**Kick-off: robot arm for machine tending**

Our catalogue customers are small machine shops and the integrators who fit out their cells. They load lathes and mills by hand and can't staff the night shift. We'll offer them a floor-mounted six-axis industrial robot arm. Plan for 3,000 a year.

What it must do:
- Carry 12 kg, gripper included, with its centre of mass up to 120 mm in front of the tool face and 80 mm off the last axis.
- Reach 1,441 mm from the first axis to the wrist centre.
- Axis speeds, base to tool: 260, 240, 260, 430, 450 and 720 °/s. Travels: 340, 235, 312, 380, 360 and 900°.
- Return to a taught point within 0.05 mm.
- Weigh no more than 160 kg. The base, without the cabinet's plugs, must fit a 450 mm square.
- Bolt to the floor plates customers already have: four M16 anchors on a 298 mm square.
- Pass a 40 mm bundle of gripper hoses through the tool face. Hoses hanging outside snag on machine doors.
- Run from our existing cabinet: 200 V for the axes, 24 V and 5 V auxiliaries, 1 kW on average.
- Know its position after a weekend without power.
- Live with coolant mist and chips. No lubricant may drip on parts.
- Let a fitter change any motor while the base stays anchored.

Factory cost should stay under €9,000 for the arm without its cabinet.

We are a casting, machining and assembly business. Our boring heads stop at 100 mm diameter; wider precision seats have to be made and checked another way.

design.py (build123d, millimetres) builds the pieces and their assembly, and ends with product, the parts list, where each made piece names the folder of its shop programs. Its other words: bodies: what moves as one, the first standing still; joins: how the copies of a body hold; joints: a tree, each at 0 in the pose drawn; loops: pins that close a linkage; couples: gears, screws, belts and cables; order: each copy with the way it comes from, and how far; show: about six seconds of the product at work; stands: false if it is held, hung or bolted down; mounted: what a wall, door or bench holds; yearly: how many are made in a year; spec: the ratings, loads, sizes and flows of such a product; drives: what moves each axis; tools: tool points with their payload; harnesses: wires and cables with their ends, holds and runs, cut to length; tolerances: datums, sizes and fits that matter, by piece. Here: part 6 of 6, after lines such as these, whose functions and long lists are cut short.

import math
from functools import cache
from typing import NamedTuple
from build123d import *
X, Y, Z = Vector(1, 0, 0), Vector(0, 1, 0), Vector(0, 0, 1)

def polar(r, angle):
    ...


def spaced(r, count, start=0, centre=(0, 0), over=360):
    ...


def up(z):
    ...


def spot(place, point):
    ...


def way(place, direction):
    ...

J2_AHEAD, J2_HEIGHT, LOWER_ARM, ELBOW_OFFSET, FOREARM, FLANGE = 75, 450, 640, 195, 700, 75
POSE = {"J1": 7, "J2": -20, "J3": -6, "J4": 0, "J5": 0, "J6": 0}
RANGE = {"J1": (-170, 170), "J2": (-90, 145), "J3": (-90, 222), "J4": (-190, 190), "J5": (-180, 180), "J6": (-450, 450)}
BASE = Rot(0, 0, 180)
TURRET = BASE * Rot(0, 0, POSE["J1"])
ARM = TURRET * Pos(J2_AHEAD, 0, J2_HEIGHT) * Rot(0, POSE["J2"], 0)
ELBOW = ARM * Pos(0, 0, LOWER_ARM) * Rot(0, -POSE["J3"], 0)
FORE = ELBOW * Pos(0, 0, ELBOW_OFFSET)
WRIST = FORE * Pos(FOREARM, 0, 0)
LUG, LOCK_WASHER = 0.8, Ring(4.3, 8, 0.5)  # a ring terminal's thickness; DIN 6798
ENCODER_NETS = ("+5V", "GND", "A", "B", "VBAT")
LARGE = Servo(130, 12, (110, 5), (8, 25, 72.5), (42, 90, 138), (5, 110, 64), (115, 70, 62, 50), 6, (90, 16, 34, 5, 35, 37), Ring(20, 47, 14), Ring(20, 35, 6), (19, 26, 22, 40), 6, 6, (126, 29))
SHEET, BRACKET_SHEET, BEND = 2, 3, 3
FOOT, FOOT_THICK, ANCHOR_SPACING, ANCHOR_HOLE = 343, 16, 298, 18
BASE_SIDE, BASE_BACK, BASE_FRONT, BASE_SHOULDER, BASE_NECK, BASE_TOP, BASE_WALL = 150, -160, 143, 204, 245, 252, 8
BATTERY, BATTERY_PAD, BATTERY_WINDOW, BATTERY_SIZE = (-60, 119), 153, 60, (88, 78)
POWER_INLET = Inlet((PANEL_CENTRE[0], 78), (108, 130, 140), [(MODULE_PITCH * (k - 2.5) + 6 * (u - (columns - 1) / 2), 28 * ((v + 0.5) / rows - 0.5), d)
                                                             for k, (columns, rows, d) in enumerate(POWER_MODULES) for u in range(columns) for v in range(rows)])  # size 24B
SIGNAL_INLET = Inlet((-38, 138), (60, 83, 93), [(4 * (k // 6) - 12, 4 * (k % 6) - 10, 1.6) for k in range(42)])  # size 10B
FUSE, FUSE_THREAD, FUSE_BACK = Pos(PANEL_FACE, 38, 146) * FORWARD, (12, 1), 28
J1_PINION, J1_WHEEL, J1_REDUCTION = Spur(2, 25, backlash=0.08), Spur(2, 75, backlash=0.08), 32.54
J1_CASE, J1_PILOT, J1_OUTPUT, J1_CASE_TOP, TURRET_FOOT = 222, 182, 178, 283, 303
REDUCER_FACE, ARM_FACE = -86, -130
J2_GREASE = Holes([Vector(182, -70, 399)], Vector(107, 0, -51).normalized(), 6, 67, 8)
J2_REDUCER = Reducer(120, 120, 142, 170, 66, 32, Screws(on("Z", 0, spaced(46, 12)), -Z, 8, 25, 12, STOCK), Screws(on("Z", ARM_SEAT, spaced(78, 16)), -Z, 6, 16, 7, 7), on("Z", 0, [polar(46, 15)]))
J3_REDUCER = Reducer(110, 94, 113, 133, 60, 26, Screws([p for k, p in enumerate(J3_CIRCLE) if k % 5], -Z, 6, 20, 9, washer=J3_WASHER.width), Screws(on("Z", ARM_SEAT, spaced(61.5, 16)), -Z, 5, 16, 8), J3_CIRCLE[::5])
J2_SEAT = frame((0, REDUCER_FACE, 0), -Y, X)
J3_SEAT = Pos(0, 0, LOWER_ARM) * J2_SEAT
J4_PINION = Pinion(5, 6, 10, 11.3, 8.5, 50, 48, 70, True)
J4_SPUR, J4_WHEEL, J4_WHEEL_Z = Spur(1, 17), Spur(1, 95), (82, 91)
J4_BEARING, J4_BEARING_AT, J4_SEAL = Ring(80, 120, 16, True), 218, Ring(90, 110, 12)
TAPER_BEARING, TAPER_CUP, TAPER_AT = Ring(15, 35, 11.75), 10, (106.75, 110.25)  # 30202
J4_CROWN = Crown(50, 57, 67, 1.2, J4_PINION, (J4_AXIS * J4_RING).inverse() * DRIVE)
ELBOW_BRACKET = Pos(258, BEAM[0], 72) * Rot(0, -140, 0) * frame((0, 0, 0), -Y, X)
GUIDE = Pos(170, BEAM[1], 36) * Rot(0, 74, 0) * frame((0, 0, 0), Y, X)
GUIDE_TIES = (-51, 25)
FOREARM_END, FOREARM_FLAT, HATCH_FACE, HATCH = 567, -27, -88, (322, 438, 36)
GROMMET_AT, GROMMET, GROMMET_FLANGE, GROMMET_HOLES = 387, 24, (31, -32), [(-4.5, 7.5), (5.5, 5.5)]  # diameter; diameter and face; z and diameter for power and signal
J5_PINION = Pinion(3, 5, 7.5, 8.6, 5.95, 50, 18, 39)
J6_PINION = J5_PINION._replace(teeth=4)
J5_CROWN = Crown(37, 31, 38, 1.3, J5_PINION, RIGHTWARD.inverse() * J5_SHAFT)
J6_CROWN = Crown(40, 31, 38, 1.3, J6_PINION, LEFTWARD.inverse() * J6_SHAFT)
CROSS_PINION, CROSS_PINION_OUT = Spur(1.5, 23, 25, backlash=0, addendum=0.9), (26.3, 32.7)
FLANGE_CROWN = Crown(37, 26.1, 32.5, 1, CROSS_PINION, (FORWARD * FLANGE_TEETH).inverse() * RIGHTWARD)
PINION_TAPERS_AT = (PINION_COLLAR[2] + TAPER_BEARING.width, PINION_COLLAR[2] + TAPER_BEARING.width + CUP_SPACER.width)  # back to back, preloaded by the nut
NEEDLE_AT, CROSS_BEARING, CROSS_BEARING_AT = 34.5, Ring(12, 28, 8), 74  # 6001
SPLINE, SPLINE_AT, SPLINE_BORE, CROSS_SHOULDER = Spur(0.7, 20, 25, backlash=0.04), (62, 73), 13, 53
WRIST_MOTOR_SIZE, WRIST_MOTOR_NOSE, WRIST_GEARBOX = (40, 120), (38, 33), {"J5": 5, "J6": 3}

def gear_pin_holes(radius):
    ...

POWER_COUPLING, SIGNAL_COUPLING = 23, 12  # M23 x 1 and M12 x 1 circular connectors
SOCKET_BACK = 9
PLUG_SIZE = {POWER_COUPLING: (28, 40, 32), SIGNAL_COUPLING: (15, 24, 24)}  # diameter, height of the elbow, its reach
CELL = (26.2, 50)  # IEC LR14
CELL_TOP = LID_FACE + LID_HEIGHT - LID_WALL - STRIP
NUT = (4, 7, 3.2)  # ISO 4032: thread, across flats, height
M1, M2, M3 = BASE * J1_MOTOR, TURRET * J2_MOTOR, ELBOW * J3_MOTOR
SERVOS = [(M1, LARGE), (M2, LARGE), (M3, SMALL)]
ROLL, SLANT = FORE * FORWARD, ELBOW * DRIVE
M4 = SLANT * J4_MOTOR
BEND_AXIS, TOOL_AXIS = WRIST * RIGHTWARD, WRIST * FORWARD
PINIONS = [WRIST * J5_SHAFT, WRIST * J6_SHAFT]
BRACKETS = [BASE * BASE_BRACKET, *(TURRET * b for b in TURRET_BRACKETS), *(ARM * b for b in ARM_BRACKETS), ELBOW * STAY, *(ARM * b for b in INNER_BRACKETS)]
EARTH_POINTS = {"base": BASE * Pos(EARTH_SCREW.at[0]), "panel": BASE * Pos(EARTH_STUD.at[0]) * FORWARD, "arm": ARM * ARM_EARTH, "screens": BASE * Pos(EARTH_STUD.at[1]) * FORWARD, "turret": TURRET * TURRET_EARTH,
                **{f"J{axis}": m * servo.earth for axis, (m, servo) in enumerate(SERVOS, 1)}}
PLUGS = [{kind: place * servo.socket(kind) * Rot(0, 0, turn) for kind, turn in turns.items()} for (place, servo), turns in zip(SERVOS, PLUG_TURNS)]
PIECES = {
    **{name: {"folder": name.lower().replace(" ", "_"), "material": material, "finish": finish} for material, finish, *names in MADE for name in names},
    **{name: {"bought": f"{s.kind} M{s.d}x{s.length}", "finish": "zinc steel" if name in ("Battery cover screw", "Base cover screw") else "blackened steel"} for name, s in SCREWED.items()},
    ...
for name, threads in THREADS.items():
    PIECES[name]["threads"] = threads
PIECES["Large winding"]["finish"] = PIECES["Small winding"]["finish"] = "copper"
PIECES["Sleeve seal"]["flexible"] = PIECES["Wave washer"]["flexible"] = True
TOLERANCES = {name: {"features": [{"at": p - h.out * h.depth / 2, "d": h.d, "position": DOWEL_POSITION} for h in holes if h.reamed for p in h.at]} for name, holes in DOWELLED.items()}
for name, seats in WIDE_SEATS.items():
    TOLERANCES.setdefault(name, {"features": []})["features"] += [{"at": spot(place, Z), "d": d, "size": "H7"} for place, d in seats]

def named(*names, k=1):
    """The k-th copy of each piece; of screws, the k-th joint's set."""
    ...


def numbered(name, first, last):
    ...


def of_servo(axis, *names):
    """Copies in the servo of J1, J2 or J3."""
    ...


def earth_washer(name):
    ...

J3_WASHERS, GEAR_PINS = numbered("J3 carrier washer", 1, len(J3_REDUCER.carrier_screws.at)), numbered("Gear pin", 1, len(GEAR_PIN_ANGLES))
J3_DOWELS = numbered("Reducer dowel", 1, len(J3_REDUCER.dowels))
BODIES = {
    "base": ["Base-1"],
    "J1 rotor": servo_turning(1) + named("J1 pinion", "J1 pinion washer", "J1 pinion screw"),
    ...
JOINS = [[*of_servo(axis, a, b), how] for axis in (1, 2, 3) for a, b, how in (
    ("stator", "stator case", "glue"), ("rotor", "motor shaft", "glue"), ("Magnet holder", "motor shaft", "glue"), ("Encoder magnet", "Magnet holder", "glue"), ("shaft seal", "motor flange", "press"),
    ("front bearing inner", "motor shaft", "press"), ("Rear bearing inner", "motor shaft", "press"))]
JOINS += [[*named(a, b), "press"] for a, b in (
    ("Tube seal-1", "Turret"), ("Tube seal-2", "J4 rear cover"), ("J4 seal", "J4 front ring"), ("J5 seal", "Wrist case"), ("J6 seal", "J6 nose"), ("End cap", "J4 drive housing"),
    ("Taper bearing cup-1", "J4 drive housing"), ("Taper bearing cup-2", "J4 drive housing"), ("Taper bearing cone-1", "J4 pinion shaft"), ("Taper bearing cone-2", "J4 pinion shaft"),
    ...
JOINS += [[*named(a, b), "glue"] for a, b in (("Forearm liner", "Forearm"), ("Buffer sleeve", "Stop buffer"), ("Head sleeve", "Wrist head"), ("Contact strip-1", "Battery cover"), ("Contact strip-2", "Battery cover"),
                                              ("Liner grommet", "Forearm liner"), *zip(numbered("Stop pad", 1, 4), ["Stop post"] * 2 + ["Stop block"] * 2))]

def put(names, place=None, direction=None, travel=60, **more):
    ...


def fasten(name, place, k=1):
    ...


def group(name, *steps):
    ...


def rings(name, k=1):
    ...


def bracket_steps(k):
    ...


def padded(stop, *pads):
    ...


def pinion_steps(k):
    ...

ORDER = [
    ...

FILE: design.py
    put("@turret", TURRET, Z), fasten("Turret screw", TURRET), *bracket_steps(2), *bracket_steps(3),
    put(earth_washer("turret"), TURRET, Y), put("Earth screw-3", TURRET, Y),
    # Lower arm and J2
    *(group(f"{j} reducer", put(named(f"{j} reducer case", f"{j} reducer carrier")), put(f"{j} case O-ring", ARM, -Y), put(f"{j} carrier O-ring", ARM, Y)) for j in ("J2", "J3")),
    group("buffer", put("Stop buffer"), put("Buffer sleeve", ARM, Y)), padded("Stop block", 3, 4),
    group("lower arm", put("Lower arm"), put("@J2 reducer", ARM, Y), fasten("J2 case screw", ARM * J2_SEAT), put("@J3 reducer", ARM, Y), fasten("J3 case screw", ARM * J3_SEAT),
          put(["Outlet plug-2", "Outlet plug-3"], ARM, -Y), put("@buffer", ARM, Y), fasten("Buffer screw", ARM), put("@stop block", ARM, Y), fasten("Block screw", ARM),
          put("Earth washer-3", ARM, Y), put("Earth screw-2", ARM, Y), *(step for k in (4, 5, 7, 8, 9) for step in bracket_steps(k))),
    put("@lower arm", ARM, -Y), fasten("J2 carrier screw", ARM * J2_SEAT), put("@J2 servo", M2, Z, 200), fasten("Large motor screw", M2, 2),
    # Elbow, J3 and J4
    group("J4 motor", put(named("J4 motor", "J4 motor rotor")), put("J4 motor seal", M4, -Z, 30), put("J4 key", M4, X, 10), put("J4 motor pinion", M4, -Z), put("J4 pinion washer", M4, -Z), fasten("J4 pinion screw", M4)),
    group("J4 pinion", put("J4 pinion shaft"), put(named("Taper bearing cone", "Taper bearing cup"), SLANT, Z)),
    group("J4 drive", put("J4 drive housing"), put("@J4 pinion", SLANT, -Z), put(named("Taper bearing cone", "Taper bearing cup", k=2), SLANT, Z), put("Lock nut", SLANT, Z), put("End cap", SLANT, Z),
          put("@J4 motor", SLANT, Z), fasten("J4 motor screw", SLANT)),
    group("front ring", put("J4 front ring"), put("J4 seal", ROLL, Z), put("Front ring O-ring", ROLL, -Z)),
    group("elbow", put("Elbow housing"), put(J3_DOWELS, ELBOW, -Y, 20), put(["Drive dowel-1", "Drive dowel-2"], SLANT, Z), put("J4 ring gear", ROLL, -Z, 110), put("@J4 drive", SLANT, Z, 70, aside={"J4 ring gear-1": way(ROLL, Z) * 4.5}),
          fasten("Drive screw", SLANT), put("J4 shim", ROLL, Z), put(rings("J4 bearing"), ROLL, Z), put("J4 hub", ROLL, Z), fasten("J4 ring screw", ROLL), put("@front ring", ROLL, Z), fasten("Front ring screw", ROLL),
          put("J4 oil plug", ELBOW, Z), put("Sight glass", ELBOW, -Y), put("Elbow bracket", ELBOW, -Y), put(named("Bracket screw", k=10), ELBOW, -Y), put("Cable guide", ELBOW, -Z, 130), fasten("Guide screw", ELBOW), *bracket_steps(6)),
    put("@elbow", ELBOW, Y), put(J3_WASHERS, ELBOW, Y), fasten("J3 carrier screw", ELBOW * J2_SEAT), put("@J3 servo", M3, Z, 140), fasten("Small motor screw", M3),
    # Forearm
    group("forearm", put("Forearm"), put("Forearm liner", ROLL, -Z, 150), put("Liner O-ring", ROLL, -Z, 180), put("Liner grommet", FORE, -Y, 80), put("Vent plug", FORE, -Z)),
    put("Hub O-ring", ROLL, Z), put("@forearm", ROLL, Z, 180), fasten("Forearm screw", ROLL),
    group("rear cover", put("J4 rear cover"), put("Tube seal-2", ROLL, -Z), put("Rear cover O-ring", ROLL, Z)), put("@rear cover", ROLL, -Z), fasten("Rear cover screw", ROLL),
    # Wrist
    group("flange", put("Tool flange"), put("Sleeve seal", WRIST, -X), put("J6 shim", WRIST, -X), put(rings("J6 bearing"), WRIST, -X), put("Flange nut", WRIST, -X),
          put("J6 face gear", WRIST, -X), *(put(pin, TOOL_AXIS, hole.out, 15) for pin, hole in zip(GEAR_PINS, gear_pin_holes(FLANGE_CROWN.outer)))),
    group("nose", put("J6 nose"), put("J6 seal", WRIST, X)),
    group("head", put("Wrist head"), put(rings("Needle bearing"), WRIST, -Y), put("J5 seal ring", WRIST, -Y), put("Grease plug-5", WRIST, Z), put([f"J5 ring dowel-{k}" for k in (1, 2, 3)], WRIST, -Y),
          put("Cross shaft", WRIST, Y, 130), put("Head sleeve", WRIST, -X, 90),
          fasten("Sleeve screw", WRIST), put("@flange", WRIST, X), put("@nose", WRIST, X), fasten("Nose screw", TOOL_AXIS), put("Head cover", WRIST, Y), fasten("Head cover screw", WRIST)),
    pinion_steps(1), pinion_steps(2), group("wrist cover", put("Wrist cover"), put(rings("Cross bearing"), WRIST, Y)),
    group("wrist", put("Wrist case"), put(["Wrist dowel-1", "Wrist dowel-2"], WRIST, -X), put("J5 seal", WRIST, Y), put(rings("J5 bearing"), WRIST, -Y), put("J5 clamp ring", WRIST, -Y), fasten("Clamp ring screw", BEND_AXIS),
          put("@head", WRIST, Y), put("J5 shim", WRIST, -Y), put("J5 ring gear", WRIST, -Y), fasten("J5 ring screw", BEND_AXIS),
          put("@J5 pinion", WRIST, -X, 120, lead=J5_PINION.lead, at=PINIONS[0].position), put("@J6 pinion", WRIST, -X, 120),
          put("J6 ring gear", WRIST, -Y), put("Cross shim", WRIST, -Y), put("@wrist cover", WRIST, -Y), fasten("Wrist cover screw", WRIST), put("Cross washer", WRIST, -Y), fasten("Cross screw", BEND_AXIS), put("Cover cap", WRIST, -Y),
          put(numbered("Pinion retainer", 1, 2), WRIST, -X), put("Motor plate", WRIST, -X), fasten("Plate screw", WRIST), *(step for k in (1, 2) for step in (put(named(f"J{4 + k} motor", f"J{4 + k} motor output"), WRIST, -X), fasten("Wrist motor screw", PINIONS[0], k))),
          put("Grease plug-4", WRIST, Z), put("Outlet plug-4", WRIST, -Z)),
    put("@wrist", WRIST, X, 140), fasten("Wrist screw", WRIST), put("Blanking plug", FORE, Y),
    # Plugs, panel, cells and covers
    *(put(f"{kind.capitalize()} plug-{axis}", path=[way(place, Z) * 10, *[way(M2, Z) * 200] * (axis == 2)]) for axis, plugs in enumerate(PLUGS, 1) for kind, place in plugs.items()),
    put("Grease plug-1", BASE, X), put("Grease plug-2", TURRET, J2_GREASE.out), put("Grease plug-3", ELBOW, Z),
    put("Battery holder", BASE, Y), fasten("Holder screw", BASE),
    group("panel", put("Connector panel"), put(named("Inlet", "Power inlet"), BASE, -X), fasten("Inlet screw", BASE), put([f"Inlet nut-{k}" for k in range(1, 9)], BASE, X),
          put("Fuse holder", BASE, -X), put("Fuse nut", BASE, X), fasten("Earth stud", BASE), *(put(name, BASE, X) for name in ("Earth washer-2", "Earth washer-4", *numbered("Earth nut", 1, 4)))),
    put("@panel", BASE, -X), fasten("Panel screw", BASE),
    put([f"Cell-{k}" for k in range(1, 5)], BASE, Y),
    group("battery cover", put("Battery cover"), put(["Contact strip-1", "Contact strip-2"], BASE, -Y)), put("@battery cover", BASE, Y), fasten("Battery cover screw", BASE),
    put("Hatch gasket", FORE, -Y), put("Forearm cover", FORE, -Y), fasten("Forearm cover screw", FORE), put("Elbow cover", SLANT, Z, 120), put("Elbow cover screw", SLANT, Z, 100),
    put("Drum cover", BASE, -Y), fasten("Drum screw", BASE), put("Base cover", BASE, X, 200), fasten("Base cover screw", BASE), put(named("Base cover screw", k=2), BASE, X),
]


# ---------------------------------------------------------------- wiring
# The controller stands in its own cabinet; its two cables plug into the base's inlets.
#   Power inlet: for each axis U, V, W and PE from its servo amplifier (200 V), and 24 V for its brake from the brake output (1 A at most). The cabinet's stop circuit cuts both.
#     The windings of J1 to J3 give 0.62 N m an ampere. J1 and J2 take 13.2 A without end and 25 and 23 A at their peaks: 40 A pins, and 2.5 mm2, which 3 s of peak warm by 2 K.
#     J3 takes 4 A and 11 at its peak, on 16 A pins; J4 to J6 take 1.8 A and 4 at most, on 10 A pins. Base, panel, turret, lower arm and each motor's case have an earth wire.
#   Signal inlet: for each encoder 5 V (0.1 A), a twisted RS-485 pair, and the drain wire of its screen, which is earthed at the panel and at the motor's case.
#     While the supply is off, the four cells in the base, in series, give every encoder 6 V through the fuse on the panel and two splices.
# Through J1 and J4 the wires lie loose and greased, with no sleeve, so that each twists by itself; the stiffest, an encoder cable of 2.8, bears 640 degrees a metre.
#   J1 turns 170 degrees on a free run of 440 mm, 330 of them along its axis (520 a metre); J4 turns 190 degrees on 520, 300 of them along its axis (630 a metre).

MOTOR_WIRE = {1: ("2.5 mm2", 13.2, 1), 2: ("2.5 mm2", 13.2, 1), 3: ("AWG16", 4, 0.6), 4: ("AWG20", 1.8, 0.3), 5: ("AWG20", 1.8, 0.3), 6: ("AWG20", 1.8, 0.3)}  # size, amps, brake amps
MOTOR_PINS = {"U": 1, "V": 2, "PE": 3, "+": 4, "-": 5, "W": 6}  # as on the 6-pole M23 power insert
FIRST_PIN, FIRST_EARTH_PIN, FIRST_BRAKE_PIN = {1: 1, 2: 5, 3: 9, 4: 17, 5: 21, 6: 25}, 13, 29  # of the power inlet


def end(copy, by, place, at, out, row=None, **more):
    return {"on": copy, "by": by, "at": spot(place, at), "out": way(place, out), **({"row": way(place, row)} if row else {}), **more}


def plugged(axis, kind, pins):
    coupling = POWER_COUPLING if kind == "power" else SIGNAL_COUPLING
    _, height, reach = PLUG_SIZE[coupling]
    return end(f"{kind.capitalize()} socket-{axis}", f"M{coupling} {pins}", PLUGS[axis - 1][kind], (reach, 0, height), X, drawn=f"{kind.capitalize()} plug-{axis}")


def tied(copy, place, at, along=Y):
    return {"tie": copy, "at": spot(place, at), "along": way(place, along)}


def led(place, *points):
    return [spot(place, p) for p in points]


def sleeved(*via):
    return {"via": list(via), "cover": "sleeve"}


def inlet_end(copy, inlet, count):
    place = BASE * inlet.place * Pos(8, 0, 0)
    return end(copy, "solder", place, (0, 0, 0), X, pins={str(n): spot(place, (0, *pin[:2])) for n, pin in enumerate(inlet.pins[:count], 1)})


def earthed(name, copy, out):
    """A ring terminal on a screw's washer, or between a stud's nuts."""
    return end(copy, "ring M4", EARTH_POINTS[name], Z * (LOCK_WASHER.width + NUT[2] * ("stud" in copy)), out, Z)

def trunk(side, radii, lengths):
    """Ties and runs from the base to the forearm. The two harnesses lie side by side; radii: of the bundle before each axis' branch."""
    j1, j2, j3, wrist = radii
    flank = lambda r: BRACKET_SHEET / 2 + side * (BRACKET_SHEET / 2 + r)
    lane, gap, hole = 6.5 * side, -102.5 + 6.5 * side, GROMMET_HOLES[side > 0][0]
    holds = {
        "base": tied("Cable bracket-1", BRACKETS[0], (flank(j1), 0, 34)),
        "bowl": tied("Cable bracket-2", BRACKETS[1], (flank(j2), 0, 34)),
        "cheek": tied("Cable bracket-3", BRACKETS[2], (flank(j3), 5, 34), (0, -0.7, 1)),
        "J2 hub": tied("Cable bracket-4", BRACKETS[3], (-j3, 0, gap - ARM_FACE)) | {"after": "Cable bracket-4"},
        **{name: tied(f"Cable bracket-{k}", BRACKETS[k - 1], (BRACKET_SHEET - flank(j3), 0, height)) for name, k, height in (("lower pad", 7, 21), ("arm", 8, 26.5), ("upper pad", 9, 26.5))},
        "J3 hub": tied("Cable bracket-5", BRACKETS[4], (-j3, 0, gap - ARM_FACE)),
        "elbow": tied("Elbow bracket-1", ELBOW * ELBOW_BRACKET, (BRACKET_SHEET + j3, 0, 18 - lane)),
        "guide": tied("Cable guide-1", ELBOW * GUIDE, (-j3, GUIDE_TIES[0], 26 - lane)),
        "beam": tied("Cable guide-1", ELBOW * GUIDE, (-wrist - 1, GUIDE_TIES[1], 26 - lane)),
        "stay": tied("Cable bracket-6", BRACKETS[5], (flank(wrist), 0, 21)),
        "grommet": {"by": "Liner grommet-1", "at": spot(FORE, (GROMMET_AT, GROMMET_FLANGE[1] + 4, hole)), "along": way(FORE, Y)}}
    ways = [
        [],
        led(BASE, (-15, 8 * side, 80), (-4, 8 * side, 190), (-6 - 6 * side, 4 * side - 4, 310)),
        led(TURRET, (-46 - lane, -24, 462 - lane), (-84, -26 - lane, 460 + lane)),
        led(TURRET, (-160, gap, 452), (-205, gap, 410), (-160, gap, 360), (-30, gap, 352), (75, gap, 368), (131, gap, 394), (157, gap, 450), (133, gap, 508), (75, gap, 532)),
        led(ARM, (-92, gap - 14, 24 - lane), (-124 - lane, -140, 30 - lane), (-122 - lane, -158, 74), (-86 - lane, -158, 118 + lane)),
        [],
        led(ARM, (-22 - lane, -155, 455)),
        led(ARM, (-60 - lane, -153, 562), (-80 - lane, -145, 596), (-80, gap - 12, 642)),
        led(ARM, (0, gap, 775), (60, gap, 805), (130, gap, 735), (190, gap, 665)),
        led(ELBOW, (290 - lane, -54, 102 - lane)),
        [],
        led(ELBOW, (90, 1 - lane / 2, 20 + lane)),
        led(FORE, (38 + lane, 0, -60), (44 + lane, 5 * side, -14), (70, 6 * side, 0), (200, 6 * side, 0), (GROMMET_AT - 25, 2, hole))]
    stations = ["inlet", *holds]
    return holds, [[a, length, *points, b] if b in ("base", "bowl", "grommet") else sleeved(a, length, *points, b) for a, b, length, points in zip(stations, stations[1:], lengths, ways)]


def small_motor_ends(by, j4_at, wrist_side):
    ends = {"J4": end("J4 motor-1", by, M4, (-36.5, j4_at, 54), -Z, Y)}
    for k, side in ((1, -1), (2, 1)):
        ends[f"J{4 + k}"] = end(f"J{4 + k} motor-1", by, FORE, (FOREARM_END - WRIST_MOTOR_SIZE[1], wrist_side, 12 * side), -X, Z, keyed="by a label", fitted_in_place=True)
    return ends


def power_harness():
    holds, runs = trunk(-1, (8.6, 7, 6.1, 3.9), (110, 440, 150, 735, 250, 159, 161, 219, 450, 215, 78, 120, 530))
    ends = {"inlet": inlet_end("Power inlet-1", POWER_INLET, 40), **{f"J{a}": plugged(a, "power", 6) for a in (1, 2, 3)}, **{f"brake {a}": plugged(a, "brake", 2) for a in (1, 2)}, **small_motor_ends("Micro-Fit 2x3", 3, -68)}
    runs += [sleeved("base", 190, *led(BASE, (-20, -55, 52), (20, -100, 64)), "J1"), sleeved("base", 235, *led(BASE, (-25, -45, 80), (15, -85, 150)), "brake 1"),
             sleeved("bowl", 300, *led(TURRET, (-22, -8, 458), (-18, 16, 430), (-6, 22, 392), (20, 20, 364), (55, 14, 348), (95, 12, 346)), "J2"),
             sleeved("bowl", 250, *led(TURRET, (-16, -14, 448), (-8, 2, 424), (8, 2, 390), (60, -6, 360), (92, 6, 362)), "brake 2"),
             sleeved("beam", 110, *led(ELBOW, (118, 14, 36), (100, 28, 62)), "J3"), sleeved("guide", 135, *led(SLANT, (-18, 104, 116), (-34, 74, 124)), "J4"), ["grommet", 75, "J5"], ["grommet", 80, "J6"]]
    ends |= {"base earth": earthed("base", "Earth screw-1", -X), "panel earth": earthed("panel", "Earth stud-1", -X), "turret earth": earthed("turret", "Earth screw-3", X), "arm earth": earthed("arm", "Earth screw-2", -Y)}
    runs += [["inlet", 130, *led(BASE, (-122, -50, 66), (-112, -68, 35)), "base earth"], ["inlet", 100, *led(BASE, (-128, -2, 96), (-146, 12, 110)), "panel earth"],
             ["bowl", 75, *led(TURRET, (-24, -40, 458)), "turret earth"], ["arm", 180, *led(ARM, (-48, -168, 280), (-51, -172, 230)), "arm earth"]]
    wires = [["PE", f"inlet.{pin}", f"{name} earth.1", "2.5 mm2 PTFE flex green-yellow"] for pin, name in enumerate(("base", "panel", "turret", "arm"), FIRST_EARTH_PIN)]
    for axis, (size, amps, brake_amps) in MOTOR_WIRE.items():
        pin, kind = FIRST_PIN[axis], f"{size} PTFE flex" if axis < 3 else f"{size} flex"
        wires += [[f"{net}{axis}", f"inlet.{pin + k}", f"J{axis}.{MOTOR_PINS[net]}", f"{kind} black", amps] for k, net in enumerate("UVW")]
        wires.append(["PE", f"inlet.{pin + 3}", f"J{axis}.{MOTOR_PINS['PE']}", f"{kind} green-yellow"])
        wires += [[f"BRAKE{axis}{pole}", f"inlet.{FIRST_BRAKE_PIN + 2 * (axis - 1) + k}", f"brake {axis}.{k + 1}" if axis < 3 else f"J{axis}.{MOTOR_PINS[pole]}", "AWG22 flex black", brake_amps] for k, pole in enumerate("+-")]
    return {"name": "Power", "after": "@panel", "ends": ends, "holds": holds, "runs": runs, "wires": wires}


def signal_harness():
    holds, runs = trunk(1, (4.2, 3.8, 3.9, 2.9), (150, 440, 120, 745, 284, 160, 158, 229, 462, 175, 78, 105, 520))
    cores = [*ENCODER_CORES, ("SCREEN", "grey", 0)]
    pin = lambda axis, k: str(len(cores) * (axis - 1) + k)
    ends = {"inlet": inlet_end("Inlet-1", SIGNAL_INLET, 36), **{f"J{a}": plugged(a, "encoder", 8) for a in (1, 2, 3)}, **small_motor_ends("JST PA 6", -11, -57),
            "cells": end("Battery holder-1", "lead", BASE, (BATTERY[0], CELL_TOP - CELL[1] - 5, BATTERY[1]), -Y, X, pitch=4),
            "fuse": end("Fuse holder-1", "solder", BASE * FUSE, Z * FUSE_BACK, Z, X, pitch=6), "screens": earthed("screens", "Earth stud-2", Y),
            **{f"{net} splice": {"by": "splice", "at": spot(BASE, (-72, y, 142)), "along": way(BASE, X)} for net, y in (("VBAT", -20), ("GND", -8), ("SCREEN", -32))}}
    holds["breakout"] = {"at": spot(BASE, (-106, -20, 140)), "along": way(BASE, X)}
    runs += [sleeved("base", 185, *led(BASE, (-25, -8, 28), (10, -52, 28)), "J1"), sleeved("bowl", 285, *led(TURRET, (-38, -4, 456), (-34, 28, 432), (-5, 70, 386), (45, 98, 366)), "J2"),
             sleeved("beam", 195, *led(ELBOW, (112, 2, 30), (110, 50, 44), (88, 68, 66)), "J3"), sleeved("guide", 175, *led(SLANT, (-8, 124, 112), (-28, 94, 112), (-37, 60, 114)), "J4"), ["grommet", 80, "J5"], ["grommet", 75, "J6"],
             ["inlet", 60, "breakout"], ["breakout", 145, "cells"], ["breakout", 36, "VBAT splice"], ["breakout", 38, "GND splice"], ["breakout", 38, "SCREEN splice"], ["breakout", 75, "fuse"], ["breakout", 80, "screens"]]
    cables = [{"kind": "6x0.08 screened twisted-pair robot cable", "d": 2.8, "from": "inlet", "to": f"J{axis}",
               "cores": [[f"{net}{axis}>{net}" if net in "AB" else net, pin(axis, k), str(k), colour, amps] for k, (net, colour, amps) in enumerate(cores, 1)]} for axis in MOTOR_WIRE]
    wires = [["CELLS", "cells.1", "fuse.1", "AWG24 red", 0.01], ["VBAT", "fuse.2", "VBAT splice.1", "AWG24 orange", 0.01], ["GND", "cells.2", "GND splice.1", "AWG24 black", 0.01], ["SCREEN", "SCREEN splice.1", "screens.1", "AWG20 grey"]]
    wires += [[net, f"{net} splice.1", f"inlet.{pin(axis, k)}", f"AWG26 {colour}", 0.01] for axis in MOTOR_WIRE for k, (net, colour, _) in enumerate(cores, 1) if f"{net} splice" in ends]
    return {"name": "Signal", "after": "@panel", "ends": ends, "holds": holds, "runs": runs, "cables": cables, "wires": wires}


ENCODER_CORES = list(zip(ENCODER_NETS, ("red", "black", "green", "yellow", "orange"), (0.1, 0.1, 0.03, 0.03, 0.01)))


def servo_leads(axis):
    """Inside a servo: from winding, case, brake and encoder board to their sockets."""
    (m, servo), (size, amps, brake_amps) = SERVOS[axis - 1], MOTOR_WIRE[axis]
    (winding, brake), large = of_servo(axis, "winding", "brake"), servo is LARGE
    back = lambda kind: end(f"{kind.capitalize()} socket-{axis}", "solder", m * servo.socket(kind), Z * -SOCKET_BACK, -Z, pins={str(k): spot(m * servo.socket(kind), (*p, -SOCKET_BACK)) for k, p in enumerate(spaced(2.6, 6), 1)})
    middle, top = sum(servo.stator[:2]) / 4 - 2, sum(servo.stator[2:]) + servo.end_turns
    motor = {"name": f"J{axis} motor leads", "after": f"Power socket-{axis}", "ends": {"winding": end(winding, "lead", m, (*polar(middle, 80), top), (0.8, 0, 0.6), Y, pitch=2.7), "socket": back("power"),
                                                                                       "case": earthed(f"J{axis}", f"Motor earth screw-{axis}", (1, 0, 0.5))},
             "runs": [["winding", 72 if large else 45, *led(m, (*polar(middle - 5, 35), servo.sockets[0] + 1)), "socket"],
                      {"via": ["case", 106 if large else 66, *led(m, *((*polar(middle + r, a), servo.sockets[0] + 5) for r, a in ((2, 90), (-2, 60), (-8, 25)))), "socket"], "dressed": True}],
             "wires": [[f"{net}{axis}", f"winding.{k}", f"socket.{MOTOR_PINS[net]}", f"{size} PTFE {colour}", amps] for k, net, colour in ((1, "U", "red"), (2, "V", "white"), (3, "W", "black"))]
             + [["PE", "case.1", f"socket.{MOTOR_PINS['PE']}", f"{size} PTFE green-yellow"]]}
    y, out, length, *points = (30, (0.9, 0, 0.4), 85, (30, 32, 53), (40, 32, 44), (46, 18, 30)) if large else (-32.5, (0, -0.4, 0.9), 110, (0, -34, 48), (0, -35, 70), (0, -35, 92), (14, -20, 98))
    coil = {"name": f"J{axis} brake leads", "after": f"{'Brake' if large else 'Power'} socket-{axis}",
            "ends": {"coil": end(brake, "lead", m, (0, y, sum(servo.brake[1:3])), out, Z.cross(Vector(out)), pitch=1.4), "socket": back("brake" if large else "power")},
            "runs": [["coil", length, *led(m, *points), "socket"]],
            "wires": [[f"BRAKE{axis}{pole}", f"coil.{k}", f"socket.{k if large else MOTOR_PINS[pole]}", f"AWG24 PTFE {colour}", brake_amps] for k, pole, colour in ((1, "+", "brown"), (2, "-", "blue"))]}
    encoder = {"name": f"J{axis} encoder leads", "after": f"Encoder board-{axis}", "ends": {"board": {"board": f"Encoder board-{axis}", "ref": "J1"}, "socket": back("encoder"),
                                                                                            "case": end(of_servo(axis, "Board screw")[-1], "ring M3", m, servo.board_screws.seats[-1].position, Vector(polar(1, 210)), Z)},
               "runs": [{"via": ["board", 85, *led(m * up(servo.back), (-16, 8, 17), (-14, -8, 20), (8, -6, 19)), "socket"], "cover": "twisted"}, ["case", 55, *led(m * up(servo.back), (-6, -24, 15), (0, -14, 16), (12, -6, 16)), "socket"]],
               "wires": [[net, f"board.{k}", f"socket.{k}", f"AWG28 PTFE {colour}", amps] for k, (net, colour, amps) in enumerate(ENCODER_CORES, 1)] + [["SCREEN", "case.1", "socket.6", "AWG26 PTFE grey"]]}
    return [motor, coil, encoder]


HARNESSES = [power_harness(), signal_harness(), *(harness for axis in (1, 2, 3) for harness in servo_leads(axis))]


def hinge(name, carrier, body, place, at, axis):
    travel = {"range": [limit - POSE[name] for limit in RANGE[name]]} if name in RANGE else {}
    return {"name": name, "type": "hinge", "on": carrier, "moves": body, "at": spot(place, at), "axis": way(place, axis), **travel}


def couple(follows, drive, ratio, *pair, **more):
    return {"follows": follows, "drive": drive, "ratio": ratio, "between": named(*pair), **more}


def drive(joint, by, rated, peak, speed, **more):
    return {"joint": joint, "by": by, "rated": rated, "peak": peak, "speed": speed, "brake": True, **more}


product = {
    "name": "Six-axis industrial robot arm, 12 kg, 1441 mm reach",
    "yearly": 3000,
    "pieces": PIECES,
    "bodies": BODIES,
    "joins": JOINS,
    "tolerances": TOLERANCES,
    "joints": [
        hinge("J1", "base", "turret", BASE, Z * J1_CASE_TOP, Z),
        hinge("J2", "turret", "lower arm", ARM, Y * REDUCER_FACE, Y),
        hinge("J3", "lower arm", "elbow", ELBOW, Y * REDUCER_FACE, -Y),
        hinge("J4", "elbow", "forearm", ROLL, Z * J4_BEARING_AT, Z),
        hinge("J5", "forearm", "head", WRIST, (0, 0, 0), -Y),
        hinge("J6", "head", "flange", WRIST, X * FLANGE, X),
        hinge("J1 centre gear", "base", "J1 centre gear", BASE, Z * BASE_TOP, Z),
        hinge("J1 rotor", "base", "J1 rotor", M1, (0, 0, 0), -Z),
        hinge("J2 rotor", "turret", "J2 rotor", M2, (0, 0, 0), Z),
        hinge("J3 rotor", "elbow", "J3 rotor", M3, (0, 0, 0), Z),
        hinge("J4 pinion", "elbow", "J4 pinion", SLANT, Z * TAPER_AT[0], Z),
        hinge("J4 rotor", "elbow", "J4 rotor", M4, (0, 0, 0), Z),
        hinge("J5 rotor", "forearm", "J5 rotor", PINIONS[0], Z * PINION_TAPERS_AT[0], Z),
        hinge("cross shaft", "head", "cross shaft", WRIST, -Y * NEEDLE_AT, Y),
        hinge("J6 ring gear", "forearm", "J6 ring gear", WRIST, -Y * CROSS_BEARING_AT, Y),
        hinge("J6 rotor", "forearm", "J6 rotor", PINIONS[1], Z * PINION_TAPERS_AT[0], Z),
    ],
    "loops": [{"between": ["J6 ring gear", "cross shaft"], "at": spot(BEND_AXIS, (SPLINE.radius, 0, sum(SPLINE_AT) / 2)), "axis": way(WRIST, Y)}],
    "couples": [
        couple("J1 centre gear", "J1", -J1_REDUCTION, "J1 reducer input", "J1 reducer output", unit=True),
        couple("J1 rotor", "J1 centre gear", -J1_WHEEL.teeth / J1_PINION.teeth, "J1 pinion", "J1 centre gear"),
        couple("J2 rotor", "J2", J2_REDUCER.ratio, "J2 input gear", "J2 reducer case", unit=True),
        couple("J3 rotor", "J3", J3_REDUCER.ratio, "J3 input gear", "J3 reducer case", unit=True),
        couple("J4 pinion", "J4", -J4_CROWN.teeth / J4_PINION.teeth, "J4 pinion shaft", "J4 ring gear"),
        couple("J4 rotor", "J4 pinion", -J4_WHEEL.teeth / J4_SPUR.teeth, "J4 motor pinion", "J4 pinion shaft"),
        couple("J5 rotor", "J5", J5_CROWN.teeth / J5_PINION.teeth, "J5 pinion", "J5 ring gear"),
        couple("cross shaft", "J6", FLANGE_CROWN.teeth / CROSS_PINION.teeth, "Cross shaft", "J6 face gear"),
        couple("J6 rotor", "J6 ring gear", J6_CROWN.teeth / J6_PINION.teeth, "J6 pinion", "J6 ring gear"),
    ],
    # Rated: the lesser of the reducer's rating and motor x ratio x efficiency (0.8)
    "drives": [
        drive("J1", of_servo(1, "stator", "rotor"), 490, 1225, 260),
        drive("J2", of_servo(2, "stator", "rotor"), 550, 1375, 240),
        drive("J3", of_servo(3, "stator", "rotor"), 220, 600, 260),
        drive("J4", named("J4 motor", "J4 motor rotor"), 42, 110, 430),
        drive("J5", named("J5 motor", "J5 motor output"), 30, 70, 450),
        drive("J6", named("J6 motor", "J6 motor output"), 18, 45, 720, **{"with": "J5"}),
    ],
    "tools": [{"on": "Tool flange-1", "at": spot(WRIST, X * FLANGE), "payload_kg": 12}],
    "harnesses": HARNESSES,
    "order": ORDER,
    "show": [
        {"move": {"J1": -60, "J2": 55, "J3": 12, "J4": 0, "J5": -60, "J6": 90}, "seconds": 1.5},
        {"move": {"J1": -60, "J2": 30, "J3": 15, "J4": 0, "J5": -88, "J6": -150}, "seconds": 1},
        {"move": {"J1": 50, "J2": 45, "J3": 35, "J4": 90, "J5": 60, "J6": 320}, "seconds": 2},
        {"move": {"J1": 0, "J2": 0, "J3": 0, "J4": 0, "J5": 0, "J6": 0}, "seconds": 1.5},
    ],
    "stands": False,  # four M16 anchors bolt it to the floor
    "mounted": ["Base-1"],
    "spec": {"grams": 145000, "volts": 200, "watts": 1000, "mates": [["Base-1", f"holes {ANCHOR_SPACING}"]]},
}
